**Kick-off: small AC servo motor**

A drives company wants us to make an AC servo motor under its label, to go with its compact servo drive. Its customers build small labelling and pick-and-place machines whose axes start and stop all day. We expect 20,000 a year.

The drive is fixed. It feeds three phases at up to 230 V, with 1.4 A continuous and 5.4 A for short peaks. From that the motor must hold 0.5 N m at standstill, peak at 1.4 N m, give 310 W at 6,000 rpm and run up to 9,000 rpm. The drive reads sin/cos feedback of 128 periods, absolute within a turn, and a winding over-temperature signal. No brake.

The machine takes a 55 mm square flange, a 40 j6 spigot 2 mm high, four M5 screws on a 63 mm circle, and a 9 k6 x 20 mm shaft end with an M3 centre thread. Cables end in M23 plugs, one for power and one for signals. One stock version must let them leave rearward, sideways or forward. An outside M4 earth terminal is required.

Limits, with connectors but without cable plugs:
- 170 mm behind the mounting face, 105 mm high
- motors side by side at 65 mm pitch, cables rearward
- 1.4 kg; rotor inertia 0.08 kg cm²

Belts load the middle of the shaft end with 340 N radially and 68 N axially. At 1,000 rpm the bearings must last 20,000 h.

Surroundings are 40 °C and dusty, with splashes on the casing. IP50 is enough at the shaft. IEC 60034 applies, with class F insulation. Shaft and contacts must reach the customer clean and unmarked.

Works cost: 170 euros at most.

We wind, machine, grind, assemble and test in house. Regular suppliers stamp, forge, mould, extrude, sinter, cast, bend, coat and make circuit boards.

---

**What the axis demands**

1. **Torque and speed.** 310 W at 6,000 rpm is 310/628 = 0.49 N m. Iron and bearing losses come on top, so this point sizes the winding, not the 0.5 N m at standstill. The 9,000 rpm limit sets the voltage: I aim for about 24.8 V per 1,000 rpm, which makes 223 V at top speed against 230 V.

2. **Inner rotor.** An outer rotor gives more torque per length. But a ring of magnets and iron 4.5 mm thick, 25 mm long and 20 mm from the axis weighs about 107 g, and 0.107 × 2² = 0.43 kg cm². The limit is 0.08. An inner rotor 23.2 mm across stays below it.

**Torque from a 48 mm stator**

3. **Nine teeth, six poles.** Eight poles on nine teeth would cog less but pull the rotor sideways. Six poles pull evenly. They cog 18 times a turn, every 20°, so I split the magnets into two rows staggered by 10°. The magnets are NdFeB, 2.7 mm thick in the middle, under a 0.2 mm glass bandage. At 9,000 rpm each pulls outward with 0.00188 kg × 0.010 m × 942² = 17 N, or 7 N/mm² in tape that stands several hundred.

4. **Stator size.** The corners of the housing must clear the mounting screws. With a 48 mm stator seat, 1.9 mm of wall remains there; a 50 mm seat would leave 0.9 mm. The stack is 25 mm long, the bore 24 mm and the running gap 0.4 mm.

5. **Separate teeth.** In a one-piece core a winding needle must pass a slot opening of about 2 mm and keep a lane free between coils. I stamp single teeth, wind each in the open, then slide them together by undercut tongues. Each takes 150 turns of 0.32 mm wire and has room for 165. With the voltage from point 1, torque is √3 × 24.8/104.7 = 0.41 N m/A, so 1.4 A gives 0.574 N m. With 133 turns it would be 0.510 N m, only 0.016 N m or 10 W above the need at 6,000 rpm, and the iron alone may take that at 300 Hz. With more than 154 turns, 230 V wouldn't reach 9,000 rpm. The peak needs 3.4 A before saturation, and the drive has 5.4 A.

6. **Heat.** A phase has 450 turns of about 78 mm, or 7.5 Ω cold. At 1.4 A the winding makes 3 × 1.4² × 7.5 = 44 W, and more when hot. Holding 0.5 N m at standstill takes 1.22 A and makes 33 W cold, but 1.35 A and 59 W with the winding at 130 °C and weaker magnets. At 1.4 A the wire carries 17 A/mm², which is high. So the stator is potted in epoxy and shrunk into aluminium, and the machine's plate must take part of the heat; its size has to be worked out.

**Steel held in hot aluminium**

7. **Shrink fit.** The tooth ring is 0.08 mm larger than its seat. Aluminium outgrows steel by about 0.04 mm at 100 °C, which leaves half the fit, less creep of the casting, not yet calculated. A 2.5 mm pin in a notch clocks the ring and stops it turning.

8. **Cast housings.** A block for the main housing weighs 0.7 kg, and milling would turn about two thirds of it into chips. An extrusion needs a separate front shield and one more joint between flange and stator. At 20,000 a year and 170 euros, die-cast A380 wins. Flange, bearing hub and stator seat are one piece.

**Belt load and heat growth**

9. **Bearings.** Their centres lie 73 mm apart and the load acts 22 mm ahead of the front one. The front carries 340 × 95/73 = 442 N, the rear 102 N. A 6001 rated at about 5.1 kN lasts (5,100/442)³ million turns, or 25,000 h at 1,000 rpm. It is held both ways and takes the 68 N; with the spring that makes 108 N axially, under a quarter of its radial load, so the life stands. Between the bearings the housing outgrows the shaft by about 0.06 mm, so the rear 6000 slides under a 40 N wave spring.

10. **Shaft.** The worst section is the 8.6 mm undercut at the root of the shaft end: 340 × 10/62.4 = 55 N/mm². Tripled for the notch, 165 N/mm² stays below C45's fatigue strength of about 280.

**Feedback that ignores run-out**

11. **Encoder.** A kit encoder without bearings needs a very true shaft and clean assembly. I buy a complete optical unit and seat it on a 1:3 taper. A bent support of 0.2 mm spring strip stops its body turning, yet lets it follow the shaft. I estimate 3 N at 0.05 mm run-out, still to be tested.

**Two connectors on a 55 mm back**

12. **Side by side.** Two 26 mm bases in line need 52 mm, but the rear housing is 41 mm long, and the front elbow would point into the rear one. Side by side at 28 mm they fit. Bought swivelling elbows turn 180° outward, so one version serves every cable direction. They clear each other by 0.2 mm, but the screw holes let each base shift as far, so a fixture must set the bases.

**230 V inside, splashes outside**

13. **Connections.** A ring-shaped FR4 board joins the coils; loose links would mean 18 hand-dressed ends. The coils run U, W, V anticlockwise seen on the shaft end, so the phase sequence U, V, W turns the shaft clockwise, as IEC 60034-8 asks. Live pins stay 2.0 mm from the housing, behind resin and an aramid band. Three insulated thermistor beads, one on each phase, have their own socket.

14. **Cables.** Plugs pass windows in the bearing wall. Leads run round the 36 mm encoder in its 46 mm room, then up two ports to the connectors. The earth contact leads to a lug on the bearing wall. The outside M4 stud sits in the flange.

15. **Seals.** O-rings close the housing joint, cover, connector bases and swivels, and gaskets the hoods. A lip seal on the shaft would add drag, and for IP50 I count on the bearing's shields.

**Making**

- Die-cast A380, machined and painted: main housing, rear housing, cover. They need draft and even walls.
- Stamped M400-50A, 0.5 mm: stator and rotor sheets, joined in the die by half-sheared studs.
- Moulded: insulators in PBT-GF30 V0; two connector caps and a shaft sleeve in LDPE for transport.
- Turned: C45 shaft, then ground; 6061-T6 balance rings.
- Stamped and bent: torque support in 301.
- Etched: connection ring.
- Bought: encoder, connectors, magnets, bearings, plugs, seals, screws.

**Assembly and service**

1. Wind the teeth, close the ring, add beads and board, test, then pot.
2. Heat the main housing to 200 °C and shrink it over the stator.
3. Press balance rings and cores on the shaft, glue and band the magnets, magnetise, balance, and fit the front bearing.
4. Lower the housing over the rotor, which passes its 24.5 mm throat. Press on the rear bearing last, since its 26 mm can't pass the stator. Support the shaft, so that no ball carries the force.
5. Fit the front retaining ring, then the rear housing with spring and shim.
6. Fit connectors and harnesses, plugs, encoder and cover.
7. Test, then add label, earth hardware, caps and sleeve.

The encoder and plugs can be replaced from behind the cover. The potted stator can't be repaired.

**Check**

- 0.5 N m at standstill, 1.4 N m peak: not shown. Hot, they take 1.35 of 1.4 A and 3.8 of 5.4 A; heat flow and saturation must be calculated, then tested.
- 310 W at 6,000 rpm: not shown, because winding and magnets run hot. The magnets lose about 0.12% of their field per kelvin, so 80 K warmer they leave 0.904 × 0.574 = 0.519 N m at 1.4 A. That is 0.025 N m × 628 = 16 W above the 0.494 N m. The iron may take 10 W, and the loaded bearings 0.0015 × (442 × 6 + 102 × 5) = 5 N mm or 3 W; the other 3 W are left for grease drag and hotter magnets. The iron loss must be calculated; above 10 W it needs thinner sheet.
- 9,000 rpm at 230 V: not shown. 223 V is an aim and leaves little torque at that speed; if magnet tolerance lifts it past 230 V, the buyer must say whether the drive can weaken the field.
- Feedback and over-temperature signal: met by the 128-period single-turn encoder and three thermistors.
- Flange, spigot, shaft, M23, M4 earth: met, with 55 mm, 40 j6 × 2, 9 k6 × 20 with M3, and holes on 63 mm.
- Cable directions: met once the bases are set, 0 to 180° outward; sideways, the two cables leave on opposite sides.
- Length (170 mm): met, 151.5 mm with elbows rearward, 154.5 mm with caps.
- Height (105 mm): met, 94.5 mm, 94.9 mm with caps.
- 65 mm pitch: met; the elbows are 55.8 mm wide, slightly over the flange, and the caps 57 mm.
- Mass (1.4 kg): met, about 1.2 kg (body 0.84, rotor 0.17, elbows 0.17).
- Inertia (0.08): met, about 0.07 kg cm² (core with the shaft inside it 0.018, magnets 0.023, the rest with encoder 0.026).
- Bearing life (20,000 h): 25,000 h by rating, but open until the grease life at running temperature is calculated.
- IP50, splashes, 40 °C, IEC 60034, class F: to be tested, once the temperature ratings of PBT and FR4 are checked.
- Clean delivery: caps and sleeve provided; to be tested in transport.
- 20,000 a year: not shown; the hours for winding 180,000 teeth must be worked out.
- 170 euros: not costed, which must be done before release. Castings, separately wound teeth and bought connectors should help.

Weak spots: the inner plugs may reach 120 °C when the thermistors trip, against a 130 °C material; if they get hotter, they need a better plastic. Four connector screw holes open into the casing and rely on thread sealant; if that leaks, they must become blind. The upper two mounting screws need an angled key, because the connector pad blocks a straight one. Without power the shaft coasts, and on a vertical axis the load would drop. With no brake in the motor, such an axis needs a spring-applied brake in the machine. The motor's data sheet must make that a condition of use, which the buyer has yet to accept: "Vertical axes only with a spring-applied brake in the machine that holds the load without power."

design.py (build123d, millimetres) builds the pieces and their assembly, and ends with product, the parts list, where each made piece names the folder of its shop programs. Its other words: bodies: what moves as one, the first standing still; joins: how the copies of a body hold; joints: a tree, each at 0 in the pose drawn; after: joints that move first; holds_by: the pair that keeps a setting, or hand, or load; loose: taken away before the rest moves; flexible: thin and springy; cables: drawn only; order: each copy with the way it comes from, and how far; show: about six seconds of the product at work; stands: false if it is held, hung or bolted down; mounted: what a wall, door or bench holds; part_of: the larger machine; in_place: wound, tied or threaded where it sits; carries: the load of its use; yearly: how many are made in a year; spec: the ratings, loads, sizes and flows of such a product; drives: what moves each axis; tools: tool points with their payload. Part 1 of 3:

FILE: design.py
"""AC servo motor, 55 mm flange: 0.5 N m, 1.4 A, six poles, sin/cos encoder, two swivelling M23 connectors.

Pieces of the motor are built with Z along the shaft (0 at the mounting face) and Y toward the connectors.
Pieces of a connector are built with Z along its swivel (0 on the pad) and the barrel pointing to -X.
"""
from functools import cache
from math import atan, cos, degrees, hypot, radians, sin, tan

from build123d import *


# ---- Flange and outside of the body
FLANGE, FLANGE_T, FLANGE_R, FLANGE_EDGE = 55, 9.5, 5, 1
PILOT_D, PILOT_H = 40, 2  # centring spigot 40 j6
MOUNT_PCD, MOUNT_D = 63, 5.5  # four holes for M5
BODY, CROWN_R, LAND_R = 54.8, 300, 0.6
RELIEF, RELIEF_R, RELIEF_BLEND, RELIEF_DRAFT = 17, 5, 1, 1.5
JOINT_Z, BACK_Z, COVER_Z, END_Z = -85, -126, -129.5, -132.5
PAD_Y, PAD_Z, PAD_WALL = FLANGE / 2, -97.3, 5.5
SCOOP = [(JOINT_Z, RELIEF, RELIEF), (-88, 17.2, 17.6), (-91, 18, 19.2), (-93, 19.5, 22), (-94.5, 21.5, 24.4)]  # upper reliefs run out: z, wall, floor
BOSS_TOP, BOSS_LOW, BOSS_ARM, BOSS_SIDE_R, COVER_WALL = 18, -7.5, 16.5, 80, 2.5  # raised centre of the cover
PRY_W, PRY_H, PRY_Y = 6, 1.5, 25  # notches for a screwdriver in the cover's top and bottom edge
STUD_Z, STUD_L, STUD_OUT = -5.5, 20, 13.3
EDGE = 0.5  # broken edges, and the lead-in of seats and spigots
SEAM = 0.3  # the bevel that marks the two joints of the body
CORE_DRAFT = 2
UNDERCUT_W, UNDERCUT = 1.1, 0.2  # at the shoulders of seats, where the tool or the grinding wheel runs out
DOWEL_D = 2.5

# ---- Stator
TEETH, SHEET, SHEETS = 9, 0.5, 50
STACK = SHEET * SHEETS
STACK_FRONT = -40
STACK_MIDDLE, STACK_REAR = STACK_FRONT - STACK / 2, STACK_FRONT - STACK
STATOR_D, STATOR_BORE, SHRINK_FIT = 48, 24, 0.08  # the housing goes on at 200 C; 0.04 of the fit is left at 100 C, 0.03 at 130 C
FIRST_TOOTH = 80  # coil 8 faces the key pin, and no track passes the thermistor's socket
TOOTH_W, TIP_W, TIP_Y, YOKE_Y = 4.2, 6.4, 13.1, 20.2
TONGUE, TONGUE_OUT, TONGUE_PLAY = 0.55, 0.25, 0.02  # its middle lies beyond the joint, so the closed ring can't fall open
INTERLOCK_D, INTERLOCK_H, INTERLOCK_FIT = 1, 0.25, 0.01  # half-sheared studs that hold a pack together
TOOTH_INTERLOCKS = [(4.3, 21.9), (-4.3, 21.9), (0, 15.5)]
KEY_D, KEY_L, KEY_SINK, KEY_Z = DOWEL_D, 4, 0.05, STACK_REAR + 2.5  # a pin under the label clocks the stator and keeps it from turning
NOTCH_W, NOTCH_Y = KEY_D + 0.1, 23.1
PEG_Y, PEG_D, PEG_L, PEG_FIT = 21.3, 1.5, 2, 0.04
CLAW_L, CLAW_PLAY = 2, 0.02  # two claws of each insulator straddle the tooth's tip
SADDLE_H, SADDLE_R, CHEEK_H, CHEEK_W, POST_H, POST_D = 2.2, 0.6, 6.5, (8.4, 13.6), 7, 2.6
REST_H, REST_W = 8.5, 2.4  # the board lies on these rests; the wire is wrapped on the pins between post and board
PIN_X, PIN_Y, POST_Y, PIN_W, PIN_IN, PIN_L = 3, 21.5, 21.55, 0.8, 3, 7
POST_HOLE, RING_HOLE = 1, 1.5  # the corners of the square pin bite into the post and clear the board by 0.18
LINER_T, LINER_L, LINER_R, LINER_LAP, SLOT_PLAY = 0.2, STACK + 3.2, 0.25, 3.5, 0.05
TURNS, WIRE_D, ENAMEL_D = 150, 0.32, 0.37  # grade 2 enamel at its thickest; a coil's room holds 165 such turns in layers
RING_D, RING_BORE, RING_T = 47, 25, 1.6
RING_Z = STACK_REAR - REST_H
RING_BACK = RING_Z - RING_T
RESIN_FRONT, RESIN_BACK, RESIN_D = STACK_FRONT + REST_H + 0.5, RING_BACK - 2.5, 46.4  # the front end passes the key pin and the shoulder
BAND_D, BAND_T = 47.6, 0.2  # insulation between the live pads and the housing, and the dam for the resin
PTC_D, PTC_L, PTC_COILS = 2.6, 7, (7, 8, 9)  # one bead on a coil of each phase

# ---- Sockets on the connection ring and their plugs
PHASE_HEADER, PTC_HEADER = (120, 3), (60, 2)  # angle, poles
HEADER_R, HEADER_PITCH, HEADER_END, HEADER_T, HEADER_KEY, HEADER_WALL, HEADER_H = 18.1, 3, 2.2, 4, 1.4, 0.7, 12
PHASE_PIN, PHASE_HOLE, PTC_PEG, PTC_LEAD = 0.8, 1.1, 2, 0.8
BLADE_L, GRIP_L, WINDOW_PLAY = 7, 10, 0.4
HEADER_MOUTH = RING_BACK - HEADER_H

# ---- Rotor
POLES, CORE_D, MAGNET_D, MAGNET_EDGE, RIB_W, RIB_H, STAGGER = 6, 17.4, 22.8, 1.05, 0.8, 0.5, 10
CORE_INTERLOCK_R = 7.15  # one interlock behind each tab
PACK_SHEETS = SHEETS // 2 + 1  # each pack is a sheet longer than its magnets, so they go in between the balance rings however thick the strip runs
PACK = SHEET * PACK_SHEETS
CORE_FRONT, CORE_REAR = STACK_MIDDLE + PACK, STACK_MIDDLE - PACK
KEYWAY_W, KEYWAY_R, TAB_W, TAB_R = 2, 5.3, 1.9, 5.45  # two opposite keyways keep the shaft in balance
BANDAGE_T, BALANCE_D, BALANCE_T = 0.2, 20, 3
BALANCE_HOLES, BALANCE_HOLE_D, BALANCE_PCD = 6, 1.8, 16
SHAFT_D, SHAFT_L, CENTRE_THREAD_L = 9, 20, 9  # shaft end 9 k6 x 20 with an M3 centre thread
COLLAR_D, SEAT_D, KNURL_FIT, BEARING_FIT = 14, 12, 0.04, 0.004
COLLAR_Z = CORE_FRONT + BALANCE_T
KNURL_Z = CORE_REAR - BALANCE_T
TAIL_Z, TAPER_D, TAPER_L, TAPER = -99.5, 6.5, 6, 1 / 3  # encoder taper 1:3

# ---- Bearings and their seats
FRONT_BEARING, REAR_BEARING = (12, 28, 8, 17.1), (10, 26, 8, 15.1)  # 6001 and 6000: bore, outside, width, inner ring
BALL_D = 4.76
FRONT_Z, REAR_Z = -16, -89  # rear face of each
BORE_RING, SHAFT_RING = (29.4, 1.2, 1.3), (11.5, 1, 1.1)  # DIN 472 28 and DIN 471 12: groove, thickness, groove width
HUB_D, HUB_Z, THROAT_D, POCKET_Z, MOUTH_D = 34, -19, 24.5, -4.5, 28.6
WINDING_D, WINDING_Z = 46.6, -30
RIBS = [(0, 2), (90, 6), (180, 2), (270, 2)]  # angle, width: the wide one takes the earth stud
SHIM_T, SPRING_H, SPRING_BITE, SPRING_T, SPRING_D, SPRING_BORE = 0.3, 1.7, 0.2, 0.3, 25.6, 20.5  # the wave spring, 3 high when free, presses the floating bearing forward
WALL_FRONT = REAR_Z - SHIM_T - SPRING_H
WALL_REAR, REAR_HUB_D, REAR_HUB_Z, SHAFT_HOLE = WALL_FRONT - 3, 30, -80, 14

# ---- Housing joints
JOINT_D, JOINT_L, JOINT_BORE, JOINT_SEAL = 48.4, 6, 43, 46
ROOM_D, LID_L, LID_BORE, LID_SEAL = 46, 5, 40.5, 43.5
CORD, GROOVE_W, SPIGOT_PLAY = 1.5, 2, 0.04
TIE_SCREWS = [(23.4, 13), (-23.4, 13), (13, -23.4), (-13, -23.4)]
TIE_THREAD, TIE_L, TIE_HOLE, TIE_BORE, TIE_SINK = 2.5, 40, 2.9, 5.5, 7  # counterbores to DIN 974-1
DOWEL_AT, DOWEL_L = (13, 23.4), 8
COVER_SCREWS = [(23.4, -13), (-23.4, -13), (20.3, 21.5), (-20.3, 21.5)]
LUG_AT, LUG_T, LUG_BARREL, LUG_H, LUG_LOCK_T = (1, 18.3), 0.5, (-4.4, 2.2), 4.5, 0.4
LUG_BOSS_Z, LUG_BOSS_W = -88.5, 5.4
STAY_Z, STAY_SEAT_D = WALL_REAR - 0.5, 29  # a faced ring on the bearing wall carries the lug and the torque support
PORT_D, PORT_MOUTH, PORT_STEP = 13, 17, 16.5
HARNESS_AT, HARNESS_BORE, HARNESS_D, HARNESS_FROM, HARNESS_L = (-1.5, -0.5), 4, 5, 26, 12  # sleeved bundle in each port
CORNER_CORES, CORNER_CORE_D, CORNER_CORE_L = [(19.3, -99), (-19.3, -99)], 2.8, 10  # blind, under the connector bases

# ---- Encoder and torque support
STAY_T, STAY_BEND_R, STAY_D, STAY_BORE = 0.2, 0.8, 31, 20
LEG_X, LEG_H, LEG_W, FOOT_R = 17, 6, 15, 22.6  # two legs to the bearing wall; sizes to the middle of the strip
ARM_Y, ARM_L, ARM_W, ARM_SCREW = 18.5, 11, 9, 8  # two arms along the encoder
STAY_RING_Z = STAY_Z - STAY_T / 2 - LEG_H
STAY_SCREW_R, STAY_ANGLES, STAY_THREAD, STAY_HOLE, STAY_SLOT = 20.5, (12, 168, 192, 348), 2, 2.2, 2.4  # the heads pass the encoder and the bore by 0.6
ENCODER_HOLE, ENCODER_PAD_D, ENCODER_PAD_Y = 2.7, 5, ARM_Y - STAY_T / 2
ENCODER_D, ENCODER_FRONT, ENCODER_DECK, ENCODER_BOARD, ENCODER_BACK = 36, -101.6, -112, -115, -123.5
ENCODER_HUB, ENCODER_SCREW_Z, BOARD_T = 10, -116.5, 1.2
SOCKET_AT, SOCKET = (9.5, 6), (9.6, 5, 3.6)

# ---- M23 connectors
PLUG_Z, PLUG_X = -110.3, 14
BASE, BASE_H, BASE_R, BASE_HOLES, BASE_SEAT = 26, 5, 3, 19.8, 4.2
NECK_D, NECK_H, SWIVEL_D, SWIVEL_H, BASE_BORE = 25, 10, 19, 15.5, 14
BASE_SEAL, SWIVEL_SEAL, SWIVEL_SEAL_Z = 18, 16.7, 12.2
BOND_BORE, BOND_D, BOND_T, BOND_GROOVE, BOND_BITE = 19.3, 21.3, 0.2, 0.8, 0.1  # the wave ring that earths the elbow to its base
GASKET_W, GASKET_GROOVE, GASKET_BITE = 1, 0.6, 0.15  # in the seam of the hood
ELBOW_R, ELBOW_H, BARREL_Z, SEAM_X, SEAM_Z = 13.8, 39.5, 25.4, -5.2, 33
SEAM_TOP_X, SEAM_END_X = 1.2, 9.6
FLUTE_AT, FLUTE_R, DIMPLES = 15.5, 4.3, (15.3, 30)
HOOD_SCREW, HOOD_SEAT = (4.4, 9), 37
MOUTH_X, BARREL_D, BARREL_L, SIGNAL_SHORT = -23.7, 23, 17.5, 3.5  # coupling thread M23 x 1 under the cap
INSERT_D, INSERT_X, INSERT_L, INSERT_KEY = 17, -16, 15, 2
POWER_PIN_R, POWER_PIN_ANGLES = 5.2, (180, 240, 300, 360)  # U, V, W and earth
SPARE_PIN_R, SPARE_PIN_ANGLES = 5.6, (45, 75, 105, 135)  # brake and spare positions
CRIMP_FROM, CRIMP_TO, CONTACT_TIP, EARTH_LEAD = 5.5, 12.5, 22.5, 2  # each crimp lies deep in its own chamber; earth makes first and breaks last
EARTH_SPRING_W, EARTH_SPRING_T, EARTH_SPRING_BITE = 2, 0.2, 0.15
FLASH_W, FLASH_H = 0.3, 0.1  # the die's parting line on hood and base

# ---- Transport caps
CAP_D, CAP_L, CAP_RIM_D, CAP_RIM_L, CAP_WALL = 26.4, 20.5, 29, 3, 1.5
CAP_FLOOR = BARREL_L + 0.3
SLEEVE_D, SLEEVE_FROM, SLEEVE_TO, SLEEVE_WALL = 11.6, 2, 25, 1.2
RIDGE_W, RIDGE_R, RIDGE_TO, RIDGE_ANGLE = 5.2, 7.1, 23.5, 22
GRIP_RIBS, GRIP_OUT, GRIP_PLAY = 3, 0.5, 0.12  # ribs inside, their axes off the gripped face, and the play between them
CAP_BITE, SLEEVE_BITE, SLEEVE_GRIP = 0.2, 0.17, 13  # how far each rib is pressed aside, and over what length on the shaft
MOULD_DRAFT, CAP_BORE_DRAFT = 0.5, 0.8
LABEL_W, LABEL_L, LABEL_T, LABEL_Z = 26, 50, 0.1, -47

LOW = (Align.CENTER, Align.CENTER, Align.MIN)
HIGH = (Align.CENTER, Align.CENTER, Align.MAX)


def slope(angle):
    return tan(radians(angle))


def polar(r, angle):
    return r * cos(radians(angle)), r * sin(radians(angle))


def level(z):
    return Plane.XY.offset(z)


def turned(points, blends=(), radius=1):
    """The solid that an outline of (r, z) sweeps about Z; blends: the corners that are rounded."""
    with BuildPart() as part:
        with BuildSketch(Plane.XZ) as outline:
            Polygon(*points, align=None)
            if blends:
                fillet([outline.vertices().sort_by_distance((*points[k], 0))[0] for k in blends], radius)
        revolve(axis=Axis.Z)
    return part.part


def blind_hole(d, depth, core=None, core_depth=None):
    """A drilled hole from z = 0 down, with its point; d to depth is the thread if a core size is given."""
    core, core_depth = core or d, core_depth or depth
    step = [(d / 2, -depth), (core / 2, -depth)] if core < d else []
    return turned([(0, 0), (d / 2, 0), *step, (core / 2, -core_depth), (0, -core_depth - core / 2 * slope(20))])


# Tapped holes: thread, depth of the tap's tip, tap drill, its depth. The tap passes the longest screw by 2.5 pitches
TIE_TAP, COVER_TAP = (TIE_THREAD, 8, 2.05, 9.5), (3, 6.5, 2.5, 7.8)
BASE_TAP, ENCODER_TAP, STUD_TAP = (2.5, 5.5, 2.05, 6.5), (2.5, 7.5, 2.05, 8.5), (4, 9, 3.3, 10.2)
CENTRE_TAP, TAIL_TAP = (3, CENTRE_THREAD_L + 1.5, 2.5, 12), (3, 15, 2.5, 16.5)
STAY_SCREWS = [polar(STAY_SCREW_R, angle) for angle in STAY_ANGLES]
BASE_SCREWS = [(side * PLUG_X + a * BASE_HOLES / 2, PLUG_Z + b * BASE_HOLES / 2) for side in (-1, 1) for a in (-1, 1) for b in (-1, 1)]


# ======================================================================== housings
def relief_outline(wall=RELIEF, floor=RELIEF):
    """The corner relief at +X +Y, which clears a mounting screw and its key."""
    lean = 20 * slope(RELIEF_DRAFT)
    with BuildSketch() as relief:
        Polygon((wall, floor), (wall + 20, floor - lean), (wall + 20, floor + 20), (wall - lean, floor + 20), align=None)
        fillet(relief.vertices().sort_by_distance((0, 0, 0))[0], RELIEF_R)
    return relief.sketch


def body_outline(reliefs=(0, 90, 180, 270), pad=False):
    """The crowned square of the body with its corner reliefs; pad: square above the axis, for the connectors."""
    with BuildSketch() as body:
        Rectangle(FLANGE + 1, FLANGE + 1)
        for angle in (0, 180, 270) if pad else (0, 90, 180, 270):
            with Locations(Rot(0, 0, angle + 180) * Pos(CROWN_R - BODY / 2, 0)):
                Circle(CROWN_R, mode=Mode.INTERSECT)
        if pad:
            with Locations((0, FLANGE / 2)):
                Rectangle(2 * FLANGE, FLANGE, mode=Mode.SUBTRACT)
            Rectangle(BODY, PAD_Y, align=(Align.CENTER, Align.MIN))
        for angle in reliefs:
            add(relief_outline(), rotation=angle, mode=Mode.SUBTRACT)
        if reliefs:
            fillet([v for v in body.vertices() if max(abs(v.X), abs(v.Y)) > BODY / 2 - 1 and min(abs(v.X), abs(v.Y)) > 1], LAND_R)
    return body.sketch


@cache
def main_housing_skin():
    """Flange and barrel as one solid."""
    with BuildPart() as relief:
        extrude(relief_outline().moved(Pos(0, 0, JOINT_Z)), amount=-JOINT_Z)
        seat = Plane(origin=(RELIEF, 0, 0.05 - FLANGE_T), z_dir=(-slope(1), 0, 1))  # drafted for the side slides
        split(bisect_by=seat, keep=Keep.BOTTOM)
        fillet(relief.faces().sort_by(Axis.Z)[-1].edges(), RELIEF_BLEND)
        mirror(about=Plane.YZ)
        mirror(about=Plane.XZ)
    with BuildPart() as skin:
        with BuildSketch(level(-FLANGE_T)):
            add(body_outline(reliefs=()))
        extrude(amount=-RELIEF_BLEND - 0.5)
        with BuildSketch():
            RectangleRounded(FLANGE, FLANGE, FLANGE_R)
        extrude(amount=-FLANGE_T)
        fillet(skin.faces().sort_by(Axis.Z)[-1].edges(), FLANGE_EDGE)
        add(relief.part, mode=Mode.SUBTRACT)
        with BuildSketch(level(-FLANGE_T - RELIEF_BLEND - 0.5)):
            add(body_outline())
        extrude(amount=JOINT_Z + FLANGE_T + RELIEF_BLEND + 0.5)
        chamfer(skin.faces().sort_by(Axis.Z)[0].edges(), SEAM)
    return skin.part


@cache
def main_housing_room():
    """The cored room behind the flange: four pockets round the bearing hub, with ribs between them."""
    wall, hub = WINDING_D / 2 - 0.4, HUB_D / 2
    with BuildPart() as pockets:
        with BuildSketch(level(HUB_Z)) as plan:
            Circle(wall - (HUB_Z - WINDING_Z) * slope(1))
            Circle(hub, mode=Mode.SUBTRACT)
            for angle, width in RIBS:
                with Locations(polar(hub + 3, angle)):
                    Rectangle(10, width, rotation=angle, mode=Mode.SUBTRACT)
            fillet(plan.vertices(), 1.8)
        extrude(amount=POCKET_Z - HUB_Z, taper=CORE_DRAFT)
        fillet(pockets.edges().group_by(Axis.Z)[-1], 1)
    with BuildPart() as room:
        add(turned([(0, HUB_Z), (wall - (HUB_Z - WINDING_Z) * slope(1) + 0.05, HUB_Z), (wall, WINDING_Z), (0, WINDING_Z)]))
        add(pockets.part)
    return room.part


RING_GROOVE_Z = FRONT_Z + FRONT_BEARING[2] + BORE_RING[1]  # the groove's outer flank
FRONT_BORE = [(MOUTH_D / 2 + EDGE, PILOT_H), (MOUTH_D / 2, PILOT_H - EDGE), (MOUTH_D / 2, -3), (FRONT_BEARING[1] / 2, -4),
              (FRONT_BEARING[1] / 2, FRONT_Z), (THROAT_D / 2, FRONT_Z), (THROAT_D / 2, HUB_Z)]
STATOR_SEAT = [(JOINT_D / 2 + 0.3, JOINT_Z), (JOINT_D / 2, JOINT_Z + 0.8), (JOINT_D / 2, STACK_REAR - 1.5), (STATOR_D / 2, STACK_REAR - 0.5),
               (STATOR_D / 2, STACK_FRONT), (WINDING_D / 2, STACK_FRONT), (WINDING_D / 2, WINDING_Z)]


def make_main_housing():
    with BuildPart() as housing:
        add(main_housing_skin())
        add(turned([(0, 0), (PILOT_D / 2, 0), (PILOT_D / 2, PILOT_H - EDGE), (PILOT_D / 2 - EDGE, PILOT_H), (0, PILOT_H)]))
        add(main_housing_room(), mode=Mode.SUBTRACT)
        add(turned([(0, PILOT_H), *FRONT_BORE, (0, HUB_Z)]), mode=Mode.SUBTRACT)
        add(turned([(0, JOINT_Z), *STATOR_SEAT, (0, WINDING_Z)]), mode=Mode.SUBTRACT)
        with Locations((0, 0, RING_GROOVE_Z)):
            Cylinder(BORE_RING[0] / 2, BORE_RING[2], align=HIGH, mode=Mode.SUBTRACT)
        with Locations((0, 0, STACK_FRONT)):
            Cylinder(STATOR_D / 2 + UNDERCUT, UNDERCUT_W, align=HIGH, mode=Mode.SUBTRACT)
        with PolarLocations(MOUNT_PCD / 2, 4, 45):
            Cylinder(MOUNT_D / 2, FLANGE_T + 1, align=HIGH, mode=Mode.SUBTRACT)
        with Locations(*[Pos(x, y, JOINT_Z) * Rot(180, 0, 0) for x, y in TIE_SCREWS]):
            add(blind_hole(*TIE_TAP), mode=Mode.SUBTRACT)
        with Locations(Pos(*DOWEL_AT, JOINT_Z) * Rot(180, 0, 0)):
            add(blind_hole(DOWEL_D - 0.01, DOWEL_L / 2 + 0.5, DOWEL_D - 0.2, DOWEL_L / 2 + 1.5), mode=Mode.SUBTRACT)
        with Locations(Pos(0, PAD_Y, STUD_Z) * Rot(-90, 0, 0)):
            add(blind_hole(*STUD_TAP), mode=Mode.SUBTRACT)
        with Locations(Pos(FLANGE / 2, 0, KEY_Z) * Rot(0, 90, 0)):
            Cylinder((KEY_D - 0.01) / 2, KEY_L, align=HIGH, mode=Mode.SUBTRACT)
    return housing.part


@cache
def rear_housing_skin():
    with BuildPart() as scoop:
        loft([relief_outline(wall, floor).moved(Pos(0, 0, z)) for z, wall, floor in SCOOP])
        extrude(relief_outline(*SCOOP[-1][1:]).moved(Pos(0, 0, PAD_Z)), amount=SCOOP[-1][0] - PAD_Z)
        mirror(about=Plane.YZ)
    with BuildPart() as skin:
        with BuildSketch(level(BACK_Z)):
            add(body_outline(reliefs=(180, 270), pad=True))
        extrude(amount=JOINT_Z - BACK_Z)
        chamfer(skin.faces().sort_by(Axis.Z)[0].edges(), SEAM)
        add(scoop.part, mode=Mode.SUBTRACT)
        with BuildSketch(level(PAD_Z)):  # ahead of the pad the top is crowned like the main housing
            with Locations((0, PAD_Y)):
                Rectangle(FLANGE, 4)
            with Locations(Rot(0, 0, 270) * Pos(CROWN_R - BODY / 2, 0)):
                Circle(CROWN_R, mode=Mode.SUBTRACT)
        extrude(amount=JOINT_Z - PAD_Z, mode=Mode.SUBTRACT)
    return skin.part


def header_place(header):
    return Rot(0, 0, header[0] - 90) * Pos(0, HEADER_R)


def header_poles(header):
    """Where the contacts of a socket or plug stand along it."""
    return [((k - (header[1] - 1) / 2) * HEADER_PITCH, 0) for k in range(header[1])]


def header_outline(header, grow=0):
    """The section of a socket or plug; its two cut corners key it."""
    with BuildSketch() as outline:
        Rectangle((header[1] - 1) * HEADER_PITCH + 2 * (HEADER_END + grow), HEADER_T + 2 * grow)
        chamfer(outline.vertices().group_by(Axis.Y)[-1], HEADER_KEY + grow * 0.6)
    return outline.sketch


@cache
def rear_housing_rooms():
    """The cored rooms on both sides of the bearing wall, and the two windows for the plugs."""
    top, lean = JOINT_Z + JOINT_L + 1, slope(CORE_DRAFT)
    shell, hub, seat = JOINT_BORE / 2, REAR_HUB_D / 2, STAY_SEAT_D / 2
    with BuildPart() as front:
        add(turned([(0, top), (shell, top), (shell - (top - WALL_FRONT) * lean, WALL_FRONT), (hub + (REAR_HUB_Z - WALL_FRONT) * lean, WALL_FRONT),
                    (hub, REAR_HUB_Z), (0, REAR_HUB_Z)], blends=(2, 3), radius=0.8))
        with BuildSketch(level(LUG_BOSS_Z)):
            with Locations(LUG_AT):
                RectangleRounded(LUG_BOSS_W, 12, 1)
        extrude(amount=WALL_FRONT - 1 - LUG_BOSS_Z, taper=-CORE_DRAFT, mode=Mode.SUBTRACT)
        with Locations(*[(x, y, WALL_FRONT) for x, y in STAY_SCREWS]):  # flutes that let the tap pass
            Cone(1.25, 1.25 + (top - WALL_FRONT) * lean, top - WALL_FRONT, align=LOW)
    rear = turned([(0, STAY_Z - 0.5), (seat + 0.5, STAY_Z - 0.5), (seat - 0.5, WALL_REAR), (0, WALL_REAR)])
    with BuildPart() as windows:
        for header in (PHASE_HEADER, PTC_HEADER):
            with BuildSketch(level(STAY_Z - 0.5)) as window:
                with Locations(header_place(header)):
                    add(header_outline(header, WINDOW_PLAY))
                fillet(window.vertices(), 0.8)
            extrude(amount=WALL_FRONT + 1.5 - STAY_Z, taper=-CORE_DRAFT)
    return front.part, rear, windows.part


@cache
def rear_housing_ports():
    """The cored ways from the encoder room up to the connectors, and two pockets that thin the corners."""
    with BuildPart() as ports:
        with Locations(*[Pos(side * PLUG_X, PAD_Y + 1, PLUG_Z) * Rot(-90, 0, 0) for side in (-1, 1)]):
            lean, step = slope(CORE_DRAFT), PORT_STEP - PAD_Y - 1
            add(turned([(0, 0), (PORT_MOUTH / 2, 0), (PORT_MOUTH / 2 + step * lean, step), (PORT_D / 2, step), (PORT_D / 2 - 10 * lean, step - 10), (0, step - 10)], blends=(2, 3), radius=0.7))
        with Locations(*[Pos(x, PAD_Y + 1, z) * Rot(-90, 0, 0) for x, z in CORNER_CORES]):
            Cone(CORNER_CORE_D / 2 - CORNER_CORE_L * slope(CORE_DRAFT), CORNER_CORE_D / 2, CORNER_CORE_L, align=HIGH)
    return ports.part


def spigot(d, length, seal, z):
    """Outline of a spigot from z forward, with its lead-in and O-ring groove."""
    r, mid = (d - SPIGOT_PLAY) / 2, z + length / 2
    return [(r, z), (r, mid - GROOVE_W / 2), (seal / 2, mid - GROOVE_W / 2), (seal / 2, mid + GROOVE_W / 2), (r, mid + GROOVE_W / 2),
            (r, z + length - EDGE), (r - EDGE, z + length)]


REAR_SEAT = [(REAR_BEARING[1] / 2 + EDGE, REAR_HUB_Z), (REAR_BEARING[1] / 2 + 0.005, REAR_HUB_Z - EDGE), (REAR_BEARING[1] / 2 + 0.005, WALL_FRONT),
             (SHAFT_HOLE / 2, WALL_FRONT), (SHAFT_HOLE / 2, WALL_REAR)]
ROOM_BORE = [(ROOM_D / 2 + 0.3, BACK_Z), (ROOM_D / 2, BACK_Z + 0.8), (ROOM_D / 2, STAY_Z)]


def make_rear_housing():
    with BuildPart() as housing:
        add(rear_housing_skin())
        add(turned([(0, JOINT_Z), *spigot(JOINT_D, JOINT_L, JOINT_SEAL, JOINT_Z), (0, JOINT_Z + JOINT_L)]))
        for room in (*rear_housing_rooms(), rear_housing_ports()):
            add(room, mode=Mode.SUBTRACT)
        add(turned([(0, REAR_HUB_Z), *REAR_SEAT, (0, WALL_REAR)]), mode=Mode.SUBTRACT)
        add(turned([(0, BACK_Z), *ROOM_BORE, (0, STAY_Z)]), mode=Mode.SUBTRACT)
        with Locations(*[Plane(origin=(x, y, BACK_Z), z_dir=(0, 0, -1)) for x, y in TIE_SCREWS]):
            CounterBoreHole(TIE_HOLE / 2, TIE_BORE / 2, TIE_SINK, JOINT_Z - BACK_Z)
        with Locations((*DOWEL_AT, JOINT_Z)):
            add(blind_hole(DOWEL_D + 0.1, DOWEL_L / 2 + 1), mode=Mode.SUBTRACT)
        with Locations(*[Pos(x, y, BACK_Z) * Rot(180, 0, 0) for x, y in COVER_SCREWS]):
            add(blind_hole(*COVER_TAP), mode=Mode.SUBTRACT)
        for places, d in ((STAY_SCREWS, STAY_THREAD), ([LUG_AT], 3)):
            with Locations(*[(x, y, LUG_BOSS_Z) for x, y in places]):
                Cylinder(d / 2, LUG_BOSS_Z - STAY_Z, align=HIGH, mode=Mode.SUBTRACT)
        with Locations(*[Pos(x, PAD_Y, z) * Rot(-90, 0, 0) for x, z in BASE_SCREWS if abs(x) > PLUG_X]):
            add(blind_hole(*BASE_TAP), mode=Mode.SUBTRACT)
        with Locations(*[Pos(x, PAD_Y, z) * Rot(-90, 0, 0) for x, z in BASE_SCREWS if abs(x) < PLUG_X]):  # through; the screws go in with thread sealant
            Cylinder(BASE_TAP[0] / 2, PAD_WALL, align=HIGH, mode=Mode.SUBTRACT)
    return housing.part


@cache
def cover_skin():
    """Plate and raised centre, which is cut back round the four screws."""
    with BuildPart() as skin:
        with BuildSketch(level(BACK_Z)):
            add(body_outline(reliefs=(180, 270), pad=True))
        extrude(amount=COVER_Z - BACK_Z, taper=1)
        with BuildSketch(level(COVER_Z)) as centre:
            Rectangle(FLANGE, FLANGE)
            for angle, radius in ((0, BOSS_SIDE_R), (90, CROWN_R), (180, BOSS_SIDE_R), (270, CROWN_R)):
                with Locations(Rot(0, 0, angle) * Pos(radius - BODY / 2 + 0.2, 0)):
                    Circle(radius, mode=Mode.INTERSECT)
            for side in (-1, 1):
                with Locations((side * (BOSS_ARM + 10), BOSS_TOP + 10), (side * (BOSS_ARM + 10), BOSS_LOW - 10)):
                    RectangleRounded(20, 20, 3.5, mode=Mode.SUBTRACT)
                with Locations((side * (BOSS_ARM + 10), -FLANGE / 2)):
                    Rectangle(20, 20, mode=Mode.SUBTRACT)
            fillet([v for v in centre.vertices() if max(abs(v.X), abs(v.Y)) > BODY / 2 - 3], 1)
        extrude(amount=END_Z - COVER_Z, taper=3)
        chamfer(skin.faces().sort_by(Axis.Z)[0].edges(), EDGE)
    return skin.part


@cache
def cover_room():
    top, floor = BACK_Z + LID_L + 1, END_Z + COVER_WALL
    return turned([(0, top), (LID_BORE / 2, top), (LID_BORE / 2 - 0.4, BACK_Z - 1), (BOSS_ARM - 1, BACK_Z - 1), (BOSS_ARM - 2.5, floor), (0, floor)], blends=(2, 3, 4))


@cache
def cover_holes():
    with BuildPart() as holes:
        with Locations(*[(x, y, COVER_Z) for x, y in COVER_SCREWS]):
            Cone(3.4 / 2, 3.4 / 2 + 5 * slope(CORE_DRAFT), 5, align=LOW)
    return holes.part


@cache
def cover_notches():
    with BuildPart() as notches:
        with BuildSketch(level(BACK_Z - PRY_H)):
            with Locations((0, PRY_Y + PRY_W / 2), (0, -PRY_Y - PRY_W / 2)):
                RectangleRounded(PRY_W, PRY_W, 1)
        extrude(amount=PRY_H + 1, taper=-2 * CORE_DRAFT)
    return notches.part


def make_rear_cover():
    with BuildPart() as cover:
        add(cover_skin())
        add(turned([(0, BACK_Z), *spigot(ROOM_D, LID_L, LID_SEAL, BACK_Z), (0, BACK_Z + LID_L)]))
        add(cover_room(), mode=Mode.SUBTRACT)
        add(cover_holes(), mode=Mode.SUBTRACT)
        add(cover_notches(), mode=Mode.SUBTRACT)
    return cover.part


def make_label():
    with BuildPart() as label:
        with BuildSketch(level(LABEL_Z - LABEL_L / 2)):
            with Locations(Rot(0, 0, 180) * Pos(CROWN_R - BODY / 2, 0)):
                Circle(CROWN_R + LABEL_T)
                Circle(CROWN_R, mode=Mode.SUBTRACT)
            Rectangle(FLANGE * 2, LABEL_W, mode=Mode.INTERSECT)
        extrude(amount=LABEL_L)
    return label.part


# ======================================================================== stator: one tooth stands along +Y
def tooth_outline():
    """Tip, body and a ninth of the yoke; a tongue and a groove lock it to its neighbours, and the notch takes the key pin."""
    half, outside = 180 / TEETH, (STATOR_D + SHRINK_FIT) / 2
    with BuildSketch() as tooth:
        Polygon((0, 0), polar(30, 90 - half), polar(30, 90 + half), align=None)
        Circle(outside, mode=Mode.INTERSECT)
        Rectangle(STATOR_D, 2 * YOKE_Y, mode=Mode.SUBTRACT)
        Rectangle(TOOTH_W, YOKE_Y, align=(Align.CENTER, Align.MIN))
        Rectangle(TIP_W, TIP_Y, align=(Align.CENTER, Align.MIN))
        Circle(STATOR_BORE / 2, mode=Mode.SUBTRACT)
        fillet([v for v in tooth.vertices() if abs(v.X) < TIP_W / 2 + 0.01], 0.25)
        joint = (outside + YOKE_Y / cos(radians(half))) / 2
        with Locations(Rot(0, 0, -half) * Pos(TONGUE_OUT, joint) * Rot(0, 0, 180)):
            Circle(TONGUE)
        with Locations(Rot(0, 0, half) * Pos(TONGUE_OUT, joint) * Rot(0, 0, 180)):
            Circle(TONGUE + TONGUE_PLAY, mode=Mode.SUBTRACT)
        with Locations((0, NOTCH_Y + 1)):
            RectangleRounded(NOTCH_W, 2, 0.25, mode=Mode.SUBTRACT)
    return tooth.sketch


def lamination(outline, interlocks, end):
    """The die presses the studs of each sheet into the pits of the one before; the end sheet of a pack has holes in their place."""
    with BuildPart() as sheet:
        extrude(outline, amount=SHEET, dir=(0, 0, 1))
        with Locations(*interlocks):
            Cylinder(INTERLOCK_D / 2, SHEET if end else INTERLOCK_H, align=LOW, mode=Mode.SUBTRACT)
            if not end:
                with Locations((0, 0, SHEET)):
                    Cylinder((INTERLOCK_D + INTERLOCK_FIT) / 2, INTERLOCK_H, align=LOW)
    return sheet.part


def make_stator_lamination(end=False):
    with BuildSketch() as outline:
        add(tooth_outline())
        with Locations((0, PEG_Y)):
            Circle(PEG_D / 2, mode=Mode.SUBTRACT)
    return lamination(outline.sketch, TOOTH_INTERLOCKS, end)


@cache
def make_tooth_insulator():
    """A saddle for the end turns between two cheeks, held by a pressed peg and two claws. The outer cheek has two posts for terminal pins and a rest for the board."""
    claw = (CHEEK_W[0] - TIP_W) / 2 - CLAW_PLAY
    with BuildPart() as cap:
        with BuildSketch(Plane.XZ.offset(-TIP_Y + 0.3)) as saddle:
            Rectangle(TOOTH_W, SADDLE_H, align=(Align.CENTER, Align.MIN))
            fillet(saddle.vertices().group_by(Axis.Y)[-1], SADDLE_R)
        extrude(amount=TIP_Y - YOKE_Y - 0.6)
        with BuildSketch():
            with Locations((0, TIP_Y - 0.5)):
                RectangleRounded(CHEEK_W[0], 1, 0.3)
        extrude(amount=CHEEK_H, taper=MOULD_DRAFT)
        with BuildSketch():
            with Locations(*[(side * (CHEEK_W[0] - claw) / 2, TIP_Y - 0.5) for side in (-1, 1)]):
                RectangleRounded(claw, 1, 0.3)
        extrude(amount=-CLAW_L, taper=MOULD_DRAFT)
        with BuildSketch():
            with Locations((0, YOKE_Y + 0.65)):
                RectangleRounded(CHEEK_W[1], 1.3, 0.3)
        extrude(amount=POST_H, taper=MOULD_DRAFT)
        with BuildSketch(level(POST_H)):
            with Locations((0, YOKE_Y + 0.65)):
                RectangleRounded(REST_W, 1.1, 0.3)
        extrude(amount=REST_H - POST_H, taper=MOULD_DRAFT)
        with BuildSketch():
            with Locations((0, POST_Y)):
                RectangleRounded(2 * PIN_X, 1.6, 0.3)
        extrude(amount=1.2)
        with Locations((PIN_X, POST_Y), (-PIN_X, POST_Y)):
            Cone(POST_D / 2, POST_D / 2 - POST_H * slope(MOULD_DRAFT), POST_H, align=LOW)
        with Locations((PIN_X, PIN_Y, POST_H), (-PIN_X, PIN_Y, POST_H)):
            Cylinder(POST_HOLE / 2, PIN_IN, align=HIGH, mode=Mode.SUBTRACT)
        with Locations((0, PEG_Y)):
            peg = (PEG_D + PEG_FIT) / 2
            add(turned([(0, 0), (peg, 0), (peg, 0.3 - PEG_L), (peg - 0.15, -PEG_L), (0, -PEG_L)]))
    return cap.part


def slot_side(y, inset):
    """The point at height y that lies this far inside the middle line of the slot."""
    return y * slope(180 / TEETH) - inset / cos(radians(180 / TEETH)), y


COIL_EYE = (TOOTH_W + 2 * LINER_T, STACK + 2 * SADDLE_H, SADDLE_R)  # width, length, corner
COIL_Y = (TIP_Y + LINER_T, YOKE_Y - LINER_T)
COIL_INSET = SLOT_PLAY + 2 * LINER_T + 0.02


def coil_build(y):
    return slot_side(y, COIL_INSET)[0] - COIL_EYE[0] / 2


def make_slot_liner():
    x, (low, high), lap = TOOTH_W / 2, COIL_Y, TIP_Y + LINER_LAP
    with BuildPart() as liner:
        with BuildSketch(level(-LINER_L / 2)) as strip:
            Polygon(slot_side(lap, SLOT_PLAY), slot_side(lap, SLOT_PLAY + LINER_T), slot_side(low, SLOT_PLAY + LINER_T), (x + LINER_T, low),
                    (x + LINER_T, high), slot_side(high, COIL_INSET), slot_side(low + 0.1, COIL_INSET), slot_side(low + 0.1, COIL_INSET - LINER_T),
                    slot_side(YOKE_Y, COIL_INSET - LINER_T), (x, YOKE_Y), (x, TIP_Y), slot_side(TIP_Y, SLOT_PLAY), align=None)
            fillet(strip.vertices().group_by(Axis.X)[1], LINER_R)
            fillet(strip.vertices().group_by(Axis.X)[0], LINER_R + LINER_T)
        extrude(amount=LINER_L, dir=(0, 0, 1))
    return liner.part


@cache
def coil_envelope():
    with BuildPart() as coil:
        for y in COIL_Y:
            with BuildSketch(Plane.XZ.offset(-y)):
                RectangleRounded(COIL_EYE[0] + 2 * coil_build(y), COIL_EYE[1] + 2 * coil_build(y), COIL_EYE[2] + coil_build(y))
        loft()
    return coil.part


def make_coil():  # the turns are drawn as one solid
    """Wound in layers, more of them toward the yoke."""
    with BuildPart() as coil:
        add(coil_envelope())
        with BuildSketch(Plane.XZ):
            RectangleRounded(*COIL_EYE)
        extrude(amount=-STATOR_D, mode=Mode.SUBTRACT)
        chamfer([e for y in (0, -1) for e in coil.faces().sort_by(Axis.Y)[y].inner_wires()[0].edges()], 0.2)
    return coil.part


TOOTH_ANGLES = [FIRST_TOOTH - 90 + k * 360 / TEETH for k in range(TEETH)]
PIN_Z = STACK_REAR - POST_H + PIN_IN - PIN_L
PTC_Y = TIP_Y - 0.05 + PTC_D / 2  # each bead nests between the drafted inner cheek and the slope of the end turns
PTC_Z = STACK_REAR - SADDLE_H - coil_build(PTC_Y) - (PTC_D / 2 + 0.05) / cos(radians(180 / TEETH))
BEADS_AT = [Rot(0, 0, TOOTH_ANGLES[n - 1]) * Pos(0, PTC_Y, PTC_Z) * Rot(0, 90, 0) for n in PTC_COILS]


def make_resin():
    """Cast under vacuum before the stator meets the housing. The soldered and tested stator stands front end down in a closed-bottomed mould,
    round a mandrel, and is filled from the open rear until coils, beads, pins and board are buried."""
    bore, front, rear, tips = STATOR_BORE / 2, RESIN_D / 2, BAND_D / 2 - BAND_T, TIP_Y + 1
    with BuildPart() as pole:  # the room that one wound tooth takes; the resin in its crevices is left out
        add(coil_envelope())
        with BuildSketch():
            Polygon(slot_side(TIP_Y, 0.02), slot_side(YOKE_Y, 0.02), (0, YOKE_Y), (0, TIP_Y), align=None)
            mirror(about=Plane.YZ)
        extrude(amount=LINER_L / 2, both=True)
        with BuildSketch():
            Polygon(slot_side(TIP_Y, -0.1), slot_side(YOKE_Y, -0.1), (0, YOKE_Y), (0, bore - 1), (TIP_W / 2, bore - 1), (TIP_W / 2, TIP_Y), align=None)
            mirror(about=Plane.YZ)
        extrude(amount=STACK / 2, both=True)
        with Locations((0, (TIP_Y + YOKE_Y) / 2)):
            Box(COIL_EYE[0], YOKE_Y - TIP_Y, COIL_EYE[1])
        with Locations(Pos(0, 0, STACK / 2), Pos(0, 0, -STACK / 2) * Rot(0, 180, 0)):
            with Locations((0, TIP_Y - 0.5, -CLAW_L)):
                Box(CHEEK_W[0], 1, CHEEK_H + CLAW_L, align=LOW)
            with Locations((0, YOKE_Y + 0.65)):
                Box(CHEEK_W[1], 1.3, POST_H, align=LOW)
                Box(REST_W, 1.3, REST_H, align=LOW)
            with Locations((0, POST_Y)):
                Box(2 * PIN_X, 1.6, 1.2, align=LOW)
            with Locations((PIN_X, POST_Y), (-PIN_X, POST_Y)):
                Cylinder(POST_D / 2, POST_H, align=LOW)
        with Locations(*[(x, PIN_Y, PIN_Z - STACK_MIDDLE) for x in (PIN_X, -PIN_X)]):
            Box(PIN_W, PIN_W, PIN_L, align=LOW)
    with BuildPart() as resin:
        add(turned([(bore, RESIN_FRONT), (front - EDGE, RESIN_FRONT), (front, RESIN_FRONT - EDGE), (front, STACK_FRONT), (tips, STACK_FRONT), (tips, STACK_REAR),
                    (rear, STACK_REAR), (rear, RESIN_BACK), (bore, RESIN_BACK)]))
        with Locations(*[Pos(0, 0, STACK_MIDDLE) * Rot(0, 0, angle) for angle in TOOTH_ANGLES]):
            add(pole.part, mode=Mode.SUBTRACT)
        with Locations((0, 0, RING_BACK)):
            add(make_ring(RING_BORE, RING_D, RING_T), mode=Mode.SUBTRACT)
        for header, tail in ((PHASE_HEADER, PHASE_PIN), (PTC_HEADER, PTC_PEG)):
            with Locations(Pos(0, 0, RING_BACK) * header_place(header)):
                add(socket_outside(header, tail), mode=Mode.SUBTRACT)
        with Locations(*BEADS_AT):
            add(make_thermistor(), mode=Mode.SUBTRACT)
    return resin.part


def make_thermistor():
    """A PTC pill in two shrunk sleeves, which run on over its leads."""
    with BuildPart() as bead:
        Cylinder(PTC_D / 2, PTC_L)
        fillet(bead.edges().filter_by(GeomType.CIRCLE), 0.6)
    return bead.part


def socket_outside(header, tail):
    """It stands on the board at z = 0 with its mouth to the rear; its tails pass through the board."""
    with BuildPart() as socket:
        extrude(header_outline(header), amount=-HEADER_H)
        with Locations(*header_poles(header)):
            Cylinder(tail / 2, RING_T + 0.8, align=LOW)
    return socket.part


def make_socket(header, tail, lead=0):
    """The phase socket has solder pins. The thermistor's has hollow pegs for its crimped leads, which touch no copper of the board."""
    with BuildPart() as socket:
        add(socket_outside(header, tail))
        with BuildSketch(level(-HEADER_H)):
            add(header_outline(header, -HEADER_WALL))
        extrude(amount=BLADE_L, mode=Mode.SUBTRACT)
        chamfer(socket.faces().sort_by(Axis.Z)[0].inner_wires()[0].edges(), 0.3)
        if lead:
            with Locations(*header_poles(header)):
                Cylinder(lead / 2, RING_T + 0.8, align=LOW, mode=Mode.SUBTRACT)
    return socket.part


def make_plug(header):
    """Its long grip reaches through the bearing wall, so that it is plugged and pulled from the encoder's room."""
    with BuildPart() as plug:
        extrude(header_outline(header), amount=-GRIP_L)
        extrude(header_outline(header, -HEADER_WALL), amount=BLADE_L)
        chamfer(plug.faces().sort_by(Axis.Z)[-1].edges(), 0.3)
    return plug.part


def make_pin(d, length):
    with BuildPart() as pin:
        Cylinder(d / 2, length, align=LOW)
        chamfer(pin.edges().filter_by(GeomType.CIRCLE), d / 8)
    return pin.part


def make_terminal_pin():
    with BuildPart() as pin:
        Box(PIN_W, PIN_W, PIN_L, align=LOW)
        chamfer(pin.edges().filter_by(Axis.Z, reverse=True), PIN_W / 4)
    return pin.part


def header_holes(header):
    return [tuple((header_place(header) * Pos(pole)).position)[:2] for pole in header_poles(header)]


PIN_R, PIN_ANGLE = hypot(PIN_X, PIN_Y), degrees(atan(PIN_X / PIN_Y))
COIL_ENDS = [(90 + angle - PIN_ANGLE, 90 + angle + PIN_ANGLE) for angle in TOOTH_ANGLES]  # start and finish of each coil
COIL_PHASES = "UWV"  # from coil 1 on, anticlockwise on the shaft end: the sequence U, V, W turns the shaft clockwise, to IEC 60034-8
HEADER_PHASES = COIL_PHASES[2] + COIL_PHASES[:2]  # along the phase socket


def make_connection_ring():
    """The board that joins three coils in series to a phase, and the phases in star."""
    with BuildPart() as ring:
        with BuildSketch():
            Circle(RING_D / 2)
            Circle(RING_BORE / 2, mode=Mode.SUBTRACT)
            with Locations(*[polar(PIN_R, angle) for ends in COIL_ENDS for angle in ends]):
                Circle(RING_HOLE / 2, mode=Mode.SUBTRACT)
            for header, hole in ((PHASE_HEADER, PHASE_HOLE), (PTC_HEADER, PTC_PEG)):
                with Locations(*header_holes(header)):
                    Circle(hole / 2, mode=Mode.SUBTRACT)
        extrude(amount=RING_T)
    return ring.part


# ======================================================================== rotor
JOURNAL_D, TAIL_D = FRONT_BEARING[0] + BEARING_FIT, REAR_BEARING[0] + BEARING_FIT
SHAFT_GROOVE_Z = FRONT_Z + FRONT_BEARING[2] + SHAFT_RING[1]  # the groove's outer flank
SHOULDER_Z = REAR_Z + REAR_BEARING[2]
SHAFT_FRONT = [(SHAFT_D / 2 - EDGE, SHAFT_L), (SHAFT_D / 2, SHAFT_L - EDGE), (SHAFT_D / 2, 0), (JOURNAL_D / 2 - EDGE, 0), (JOURNAL_D / 2, -EDGE),
               (JOURNAL_D / 2, FRONT_Z), (COLLAR_D / 2, FRONT_Z), (COLLAR_D / 2, COLLAR_Z)]
SHAFT_REAR = [(TAIL_D / 2 - EDGE, TAIL_Z), (TAIL_D / 2, TAIL_Z + EDGE), (TAIL_D / 2, SHOULDER_Z), (SEAT_D / 2 - 0.1, SHOULDER_Z), (SEAT_D / 2 - 0.1, KNURL_Z - 1),
              ((SEAT_D + KNURL_FIT) / 2, KNURL_Z - 0.5), ((SEAT_D + KNURL_FIT) / 2, COLLAR_Z), (COLLAR_D / 2, COLLAR_Z)]
TAPER_SEAT = [(TAPER_D / 2, TAIL_Z), ((TAPER_D - (TAPER_L + 0.6) * TAPER) / 2, TAIL_Z + TAPER_L + 0.6)]
KEYWAY_Z = (SHOULDER_Z - KEYWAY_W, CORE_FRONT)  # open toward the rear
SHAFT_GROOVES = [(SHAFT_D - 2 * UNDERCUT, 0, UNDERCUT_W), (SHAFT_RING[0], SHAFT_GROOVE_Z - SHAFT_RING[2], SHAFT_RING[2]),
                 (FRONT_BEARING[0] - 2 * UNDERCUT, FRONT_Z, UNDERCUT_W), (REAR_BEARING[0] - 2 * UNDERCUT, SHOULDER_Z - UNDERCUT_W, UNDERCUT_W)]  # d, from z, width


def make_shaft():
    with BuildPart() as shaft:
        add(turned([(0, SHAFT_L), *SHAFT_FRONT, *SHAFT_REAR[-2::-1], (0, TAIL_Z)]))
        for d, z, width in SHAFT_GROOVES:
            with Locations((0, 0, z)):
                add(make_ring(d, 2 * COLLAR_D, width), mode=Mode.SUBTRACT)
        add(turned([(0, TAIL_Z), *TAPER_SEAT, (0, TAPER_SEAT[1][1])]), mode=Mode.SUBTRACT)
        with Locations(Pos(0, 0, TAIL_Z) * Rot(180, 0, 0)):
            add(blind_hole(*TAIL_TAP), mode=Mode.SUBTRACT)
        with Locations((0, 0, SHAFT_L)):
            add(blind_hole(*CENTRE_TAP), mode=Mode.SUBTRACT)
            Cone(1.2, 2.1, 0.9 / slope(30), align=HIGH, mode=Mode.SUBTRACT)
        for side in (-1, 1):
            with BuildSketch(Plane(origin=(side * KEYWAY_R, 0, sum(KEYWAY_Z) / 2), x_dir=(0, 0, 1), z_dir=(side, 0, 0))):
                SlotCenterToCenter(KEYWAY_Z[1] - KEYWAY_Z[0], KEYWAY_W)
            extrude(amount=SEAT_D / 2, mode=Mode.SUBTRACT)
    return shaft.part


def rotor_outline():
    """Six low ribs space the magnets."""
    with BuildSketch() as core:
        Circle(CORE_D / 2)
        with PolarLocations(CORE_D / 2, POLES, 180 / POLES):
            RectangleRounded(2 * RIB_H, RIB_W, 0.25)
    return core.sketch


def rotor_bore():
    """Its two tabs stand half the stagger off a pole's middle, so a pack that is turned over sits one stagger further on."""
    with BuildSketch() as bore:
        Circle(SEAT_D / 2)
        with PolarLocations(TAB_R + 1, 2, STAGGER / 2):
            RectangleRounded(2, TAB_W, 0.25, mode=Mode.SUBTRACT)
    return bore.sketch


ROTOR_INTERLOCKS = [polar(CORE_INTERLOCK_R, STAGGER / 2 + angle) for angle in (0, 180)]
PACKS_AT = [Pos(0, 0, STACK_MIDDLE) * over * Rot(0, 0, -STAGGER / 2) for over in (Location(), Rot(180, 0, 0))]  # front and rear


def make_rotor_lamination(end=False):
    with BuildSketch() as outline:
        add(rotor_outline())
        add(rotor_bore(), mode=Mode.SUBTRACT)
    return lamination(outline.sketch, ROTOR_INTERLOCKS, end)

def make_magnet():
    """An arched tile, two fifths as thick at its edges as in the middle."""
    inside = CORE_D / 2
    half = 180 / POLES - degrees((RIB_W / 2 + 0.05) / inside)
    with BuildPart() as magnet:
        with BuildSketch():
            with BuildLine():
                ThreePointArc(polar(inside, -half), (inside, 0), polar(inside, half))
                Line(polar(inside, half), polar(inside + MAGNET_EDGE, half))
                ThreePointArc(polar(inside + MAGNET_EDGE, half), (MAGNET_D / 2, 0), polar(inside + MAGNET_EDGE, -half))
                Line(polar(inside + MAGNET_EDGE, -half), polar(inside, -half))
            make_face()
        extrude(amount=STACK / 2)
    return magnet.part


MAGNET_ANGLES = [(row - 0.5) * STAGGER + k * 360 / POLES for row in (0, 1) for k in range(POLES)]
MAGNETS_AT = [Pos(0, 0, STACK_MIDDLE if k < POLES else STACK_REAR) * Rot(0, 0, angle) for k, angle in enumerate(MAGNET_ANGLES)]


def make_bandage():
    """Glass tape wound wet over the magnets; its resin fills the valleys between them."""
    with BuildPart() as bandage:
        with Locations((0, 0, STACK_REAR)):
            add(make_ring(CORE_D + 2 * MAGNET_EDGE + 0.4, MAGNET_D + 2 * BANDAGE_T, STACK))
        with Locations(*MAGNETS_AT):
            add(make_magnet(), mode=Mode.SUBTRACT)
    return bandage.part


def make_ring(bore, outside, height, edge=0):
    with BuildPart() as ring:
        Cylinder(outside / 2, height, align=LOW)
        Cylinder(bore / 2, height, align=LOW, mode=Mode.SUBTRACT)
        if edge:
            chamfer(ring.edges().filter_by(GeomType.CIRCLE), edge)
    return ring.part


def make_balance_ring():
    """It clamps one end of the core; its holes take balancing putty."""
    with BuildPart() as ring:
        add(make_ring(SEAT_D, BALANCE_D, BALANCE_T, 0.3))
        with PolarLocations(BALANCE_PCD / 2, BALANCE_HOLES):
            Hole(BALANCE_HOLE_D / 2)
    return ring.part


def make_bearing_inner(size):
    bore, outside, width, inner = size
    with BuildPart() as ring:
        add(make_ring(bore, inner, width, 0.3))
        with Locations((0, 0, width / 2)):
            Torus((bore + outside) / 4, BALL_D / 2 + 0.02, mode=Mode.SUBTRACT)
    return ring.part


def make_bearing_outer(size):
    """Outer ring with its two shields, and the room that the balls sweep."""
    bore, outside, width, inner = size
    with BuildPart() as ring:
        add(make_ring(inner + 0.4, outside, width))
        chamfer(ring.edges().filter_by(GeomType.CIRCLE).group_by(SortBy.RADIUS)[-1], 0.3)
        with Locations((0, 0, 0), (0, 0, width)):
            Cylinder(outside / 2 - 2, 0.6, mode=Mode.SUBTRACT)
        with Locations((0, 0, width / 2)):
            Cylinder(outside / 2 - 2.4, width - 1.6, mode=Mode.SUBTRACT)
            Torus((bore + outside) / 4, BALL_D / 2)
    return ring.part


def make_retaining_ring(groove, thickness, width, inside):
    """DIN 472 for a bore (inside) or DIN 471 for a shaft: a tapered open ring with two eyes."""
    way, r = -1 if inside else 1, groove / 2
    with BuildPart() as ring:
        with BuildSketch():
            with Locations((0, -way * width / 4)):
                Circle(r + way * width * 0.75)
            Circle(r, mode=Mode.ADD if inside else Mode.SUBTRACT)
            if inside:
                with Locations((0, width / 4)):
                    Circle(r - width * 0.75, mode=Mode.SUBTRACT)
            eyes = [polar(r + way * 1.75, 90 + side * degrees(2.6 / r)) for side in (-1, 1)]
            with Locations(*eyes):
                Circle(1.6)
                Circle(0.8, mode=Mode.SUBTRACT)
            with Locations((0, r)):
                Rectangle(3 if inside else 2.4, 8, mode=Mode.SUBTRACT)
        extrude(amount=thickness)
    return ring.part


def make_wave_spring(bore, outside, height, thickness):
    """One open turn with three waves."""
    rise = (height - thickness) / 2
    rims = [Edge.make_spline([Vector(*polar(d / 2, a), rise * (1 + cos(radians(3 * a + 90)))) for a in range(5, 356, 5)], parameters=list(range(71)))
            for d in (bore, outside)]
    with BuildPart() as spring:
        add(Solid.extrude(Face.make_surface_from_curves(*rims), (0, 0, thickness)))
    return spring.part


# ======================================================================== encoder
ENCODER_MOUNTS = [Plane(origin=(0, side * ENCODER_PAD_Y, STAY_RING_Z - ARM_SCREW), z_dir=(0, side, 0)).location for side in (-1, 1)]


def bent_strip(plane, width, *corners):
    with BuildPart() as strip:
        with BuildSketch(plane):
            with BuildLine():
                FilletPolyline(*corners, radius=STAY_BEND_R + STAY_T / 2)
            trace(line_width=STAY_T)
        extrude(amount=width / 2, both=True)
    return strip.part


def make_torque_support():
    """A spring coupling: the legs give in X, the arms in Y and the ring along the shaft, but none of them lets the encoder turn.
    It takes up 0.05 of run-out with about 3 N. The slots in its feet let the encoder be aligned."""
    with BuildPart() as stay:
        add(bent_strip(Plane.XZ, LEG_W, (-FOOT_R - 1, LEG_H), (-LEG_X, LEG_H), (-LEG_X, 0), (LEG_X, 0), (LEG_X, LEG_H), (FOOT_R + 1, LEG_H)))
        Cylinder(FOOT_R, 3 * LEG_H, mode=Mode.INTERSECT)
        add(bent_strip(Plane.YZ, ARM_W, (-ARM_Y, -ARM_L), (-ARM_Y, 0), (ARM_Y, 0), (ARM_Y, -ARM_L)))
        Cylinder(STAY_D / 2, STAY_T)
        Cylinder(STAY_BORE / 2, STAY_T, mode=Mode.SUBTRACT)
        with BuildSketch(level(LEG_H)):
            with Locations(*[Rot(0, 0, angle) * Pos(STAY_SCREW_R, 0) for angle in STAY_ANGLES]):
                SlotCenterToCenter(STAY_SLOT, STAY_HOLE, rotation=90)
        extrude(amount=STAY_T, both=True, mode=Mode.SUBTRACT)
        with Locations(Pos(0, 0, -ARM_SCREW) * Rot(90, 0, 0)):
            Cylinder(ENCODER_HOLE / 2, 3 * ARM_Y, mode=Mode.SUBTRACT)
    return stay.part


def make_encoder_body():
    r, hub = ENCODER_D / 2, ENCODER_HUB / 2 + 0.03
    with BuildPart() as body:
        add(turned([(hub, ENCODER_FRONT), (r - EDGE, ENCODER_FRONT), (r, ENCODER_FRONT - EDGE), (r, ENCODER_BOARD), (r - 2.5, ENCODER_BOARD),
                    (r - 2.5, ENCODER_DECK), (hub, ENCODER_DECK)]))
        with Locations(*ENCODER_MOUNTS):  # the pads leave the support's arms free to bend
            Cylinder(ENCODER_PAD_D / 2, 1, align=HIGH)
            add(blind_hole(*ENCODER_TAP), mode=Mode.SUBTRACT)
    return body.part


def make_encoder_rotor():
    """Taper, hollow hub and code disc."""
    hub, tip = ENCODER_HUB / 2, TAIL_Z + TAPER_L
    return turned([(1.7, tip), ((TAPER_D - TAPER_L * TAPER) / 2, tip), ((TAPER_D + TAPER) / 2, TAIL_Z - 1), (hub + 1, TAIL_Z - 1), (hub + 1, ENCODER_FRONT + 0.05),
                   (hub, ENCODER_FRONT + 0.05), (hub, ENCODER_DECK - 0.05), (hub + 2, ENCODER_DECK - 0.05), (hub + 2, ENCODER_DECK - 1), (14, ENCODER_DECK - 1),
                   (14, ENCODER_DECK - 2), (4, ENCODER_DECK - 2), (4, ENCODER_SCREW_Z), (1.7, ENCODER_SCREW_Z)])


SOCKET_Z = ENCODER_BOARD - BOARD_T - SOCKET[2] / 2


def make_encoder_board():
    """The encoder's own board: scanner in front; converter, line driver, memory and keyed socket behind."""
    back = ENCODER_BOARD - BOARD_T
    with BuildPart() as board:
        with Locations((0, 0, back)):
            add(make_ring(9, ENCODER_D - 2.4, BOARD_T))
        with Locations((0, -11, ENCODER_BOARD)):
            Box(6, 5, 0.6, align=LOW)
        for x, y, w, h in ((-10, 0, 7, 7), (0, -11, 5, 4), (9, -7, 4, 5), (-4, 11, 3, 3)):
            with Locations((x, y, back)):
                Box(w, h, 1.2, align=HIGH)
        with Locations((*SOCKET_AT, SOCKET_Z)):
            Box(*SOCKET)
        with Locations((SOCKET_AT[0], SOCKET_AT[1] + 1, SOCKET_Z)):
            add(plug_blade(-0.02), mode=Mode.SUBTRACT)
    return board.part
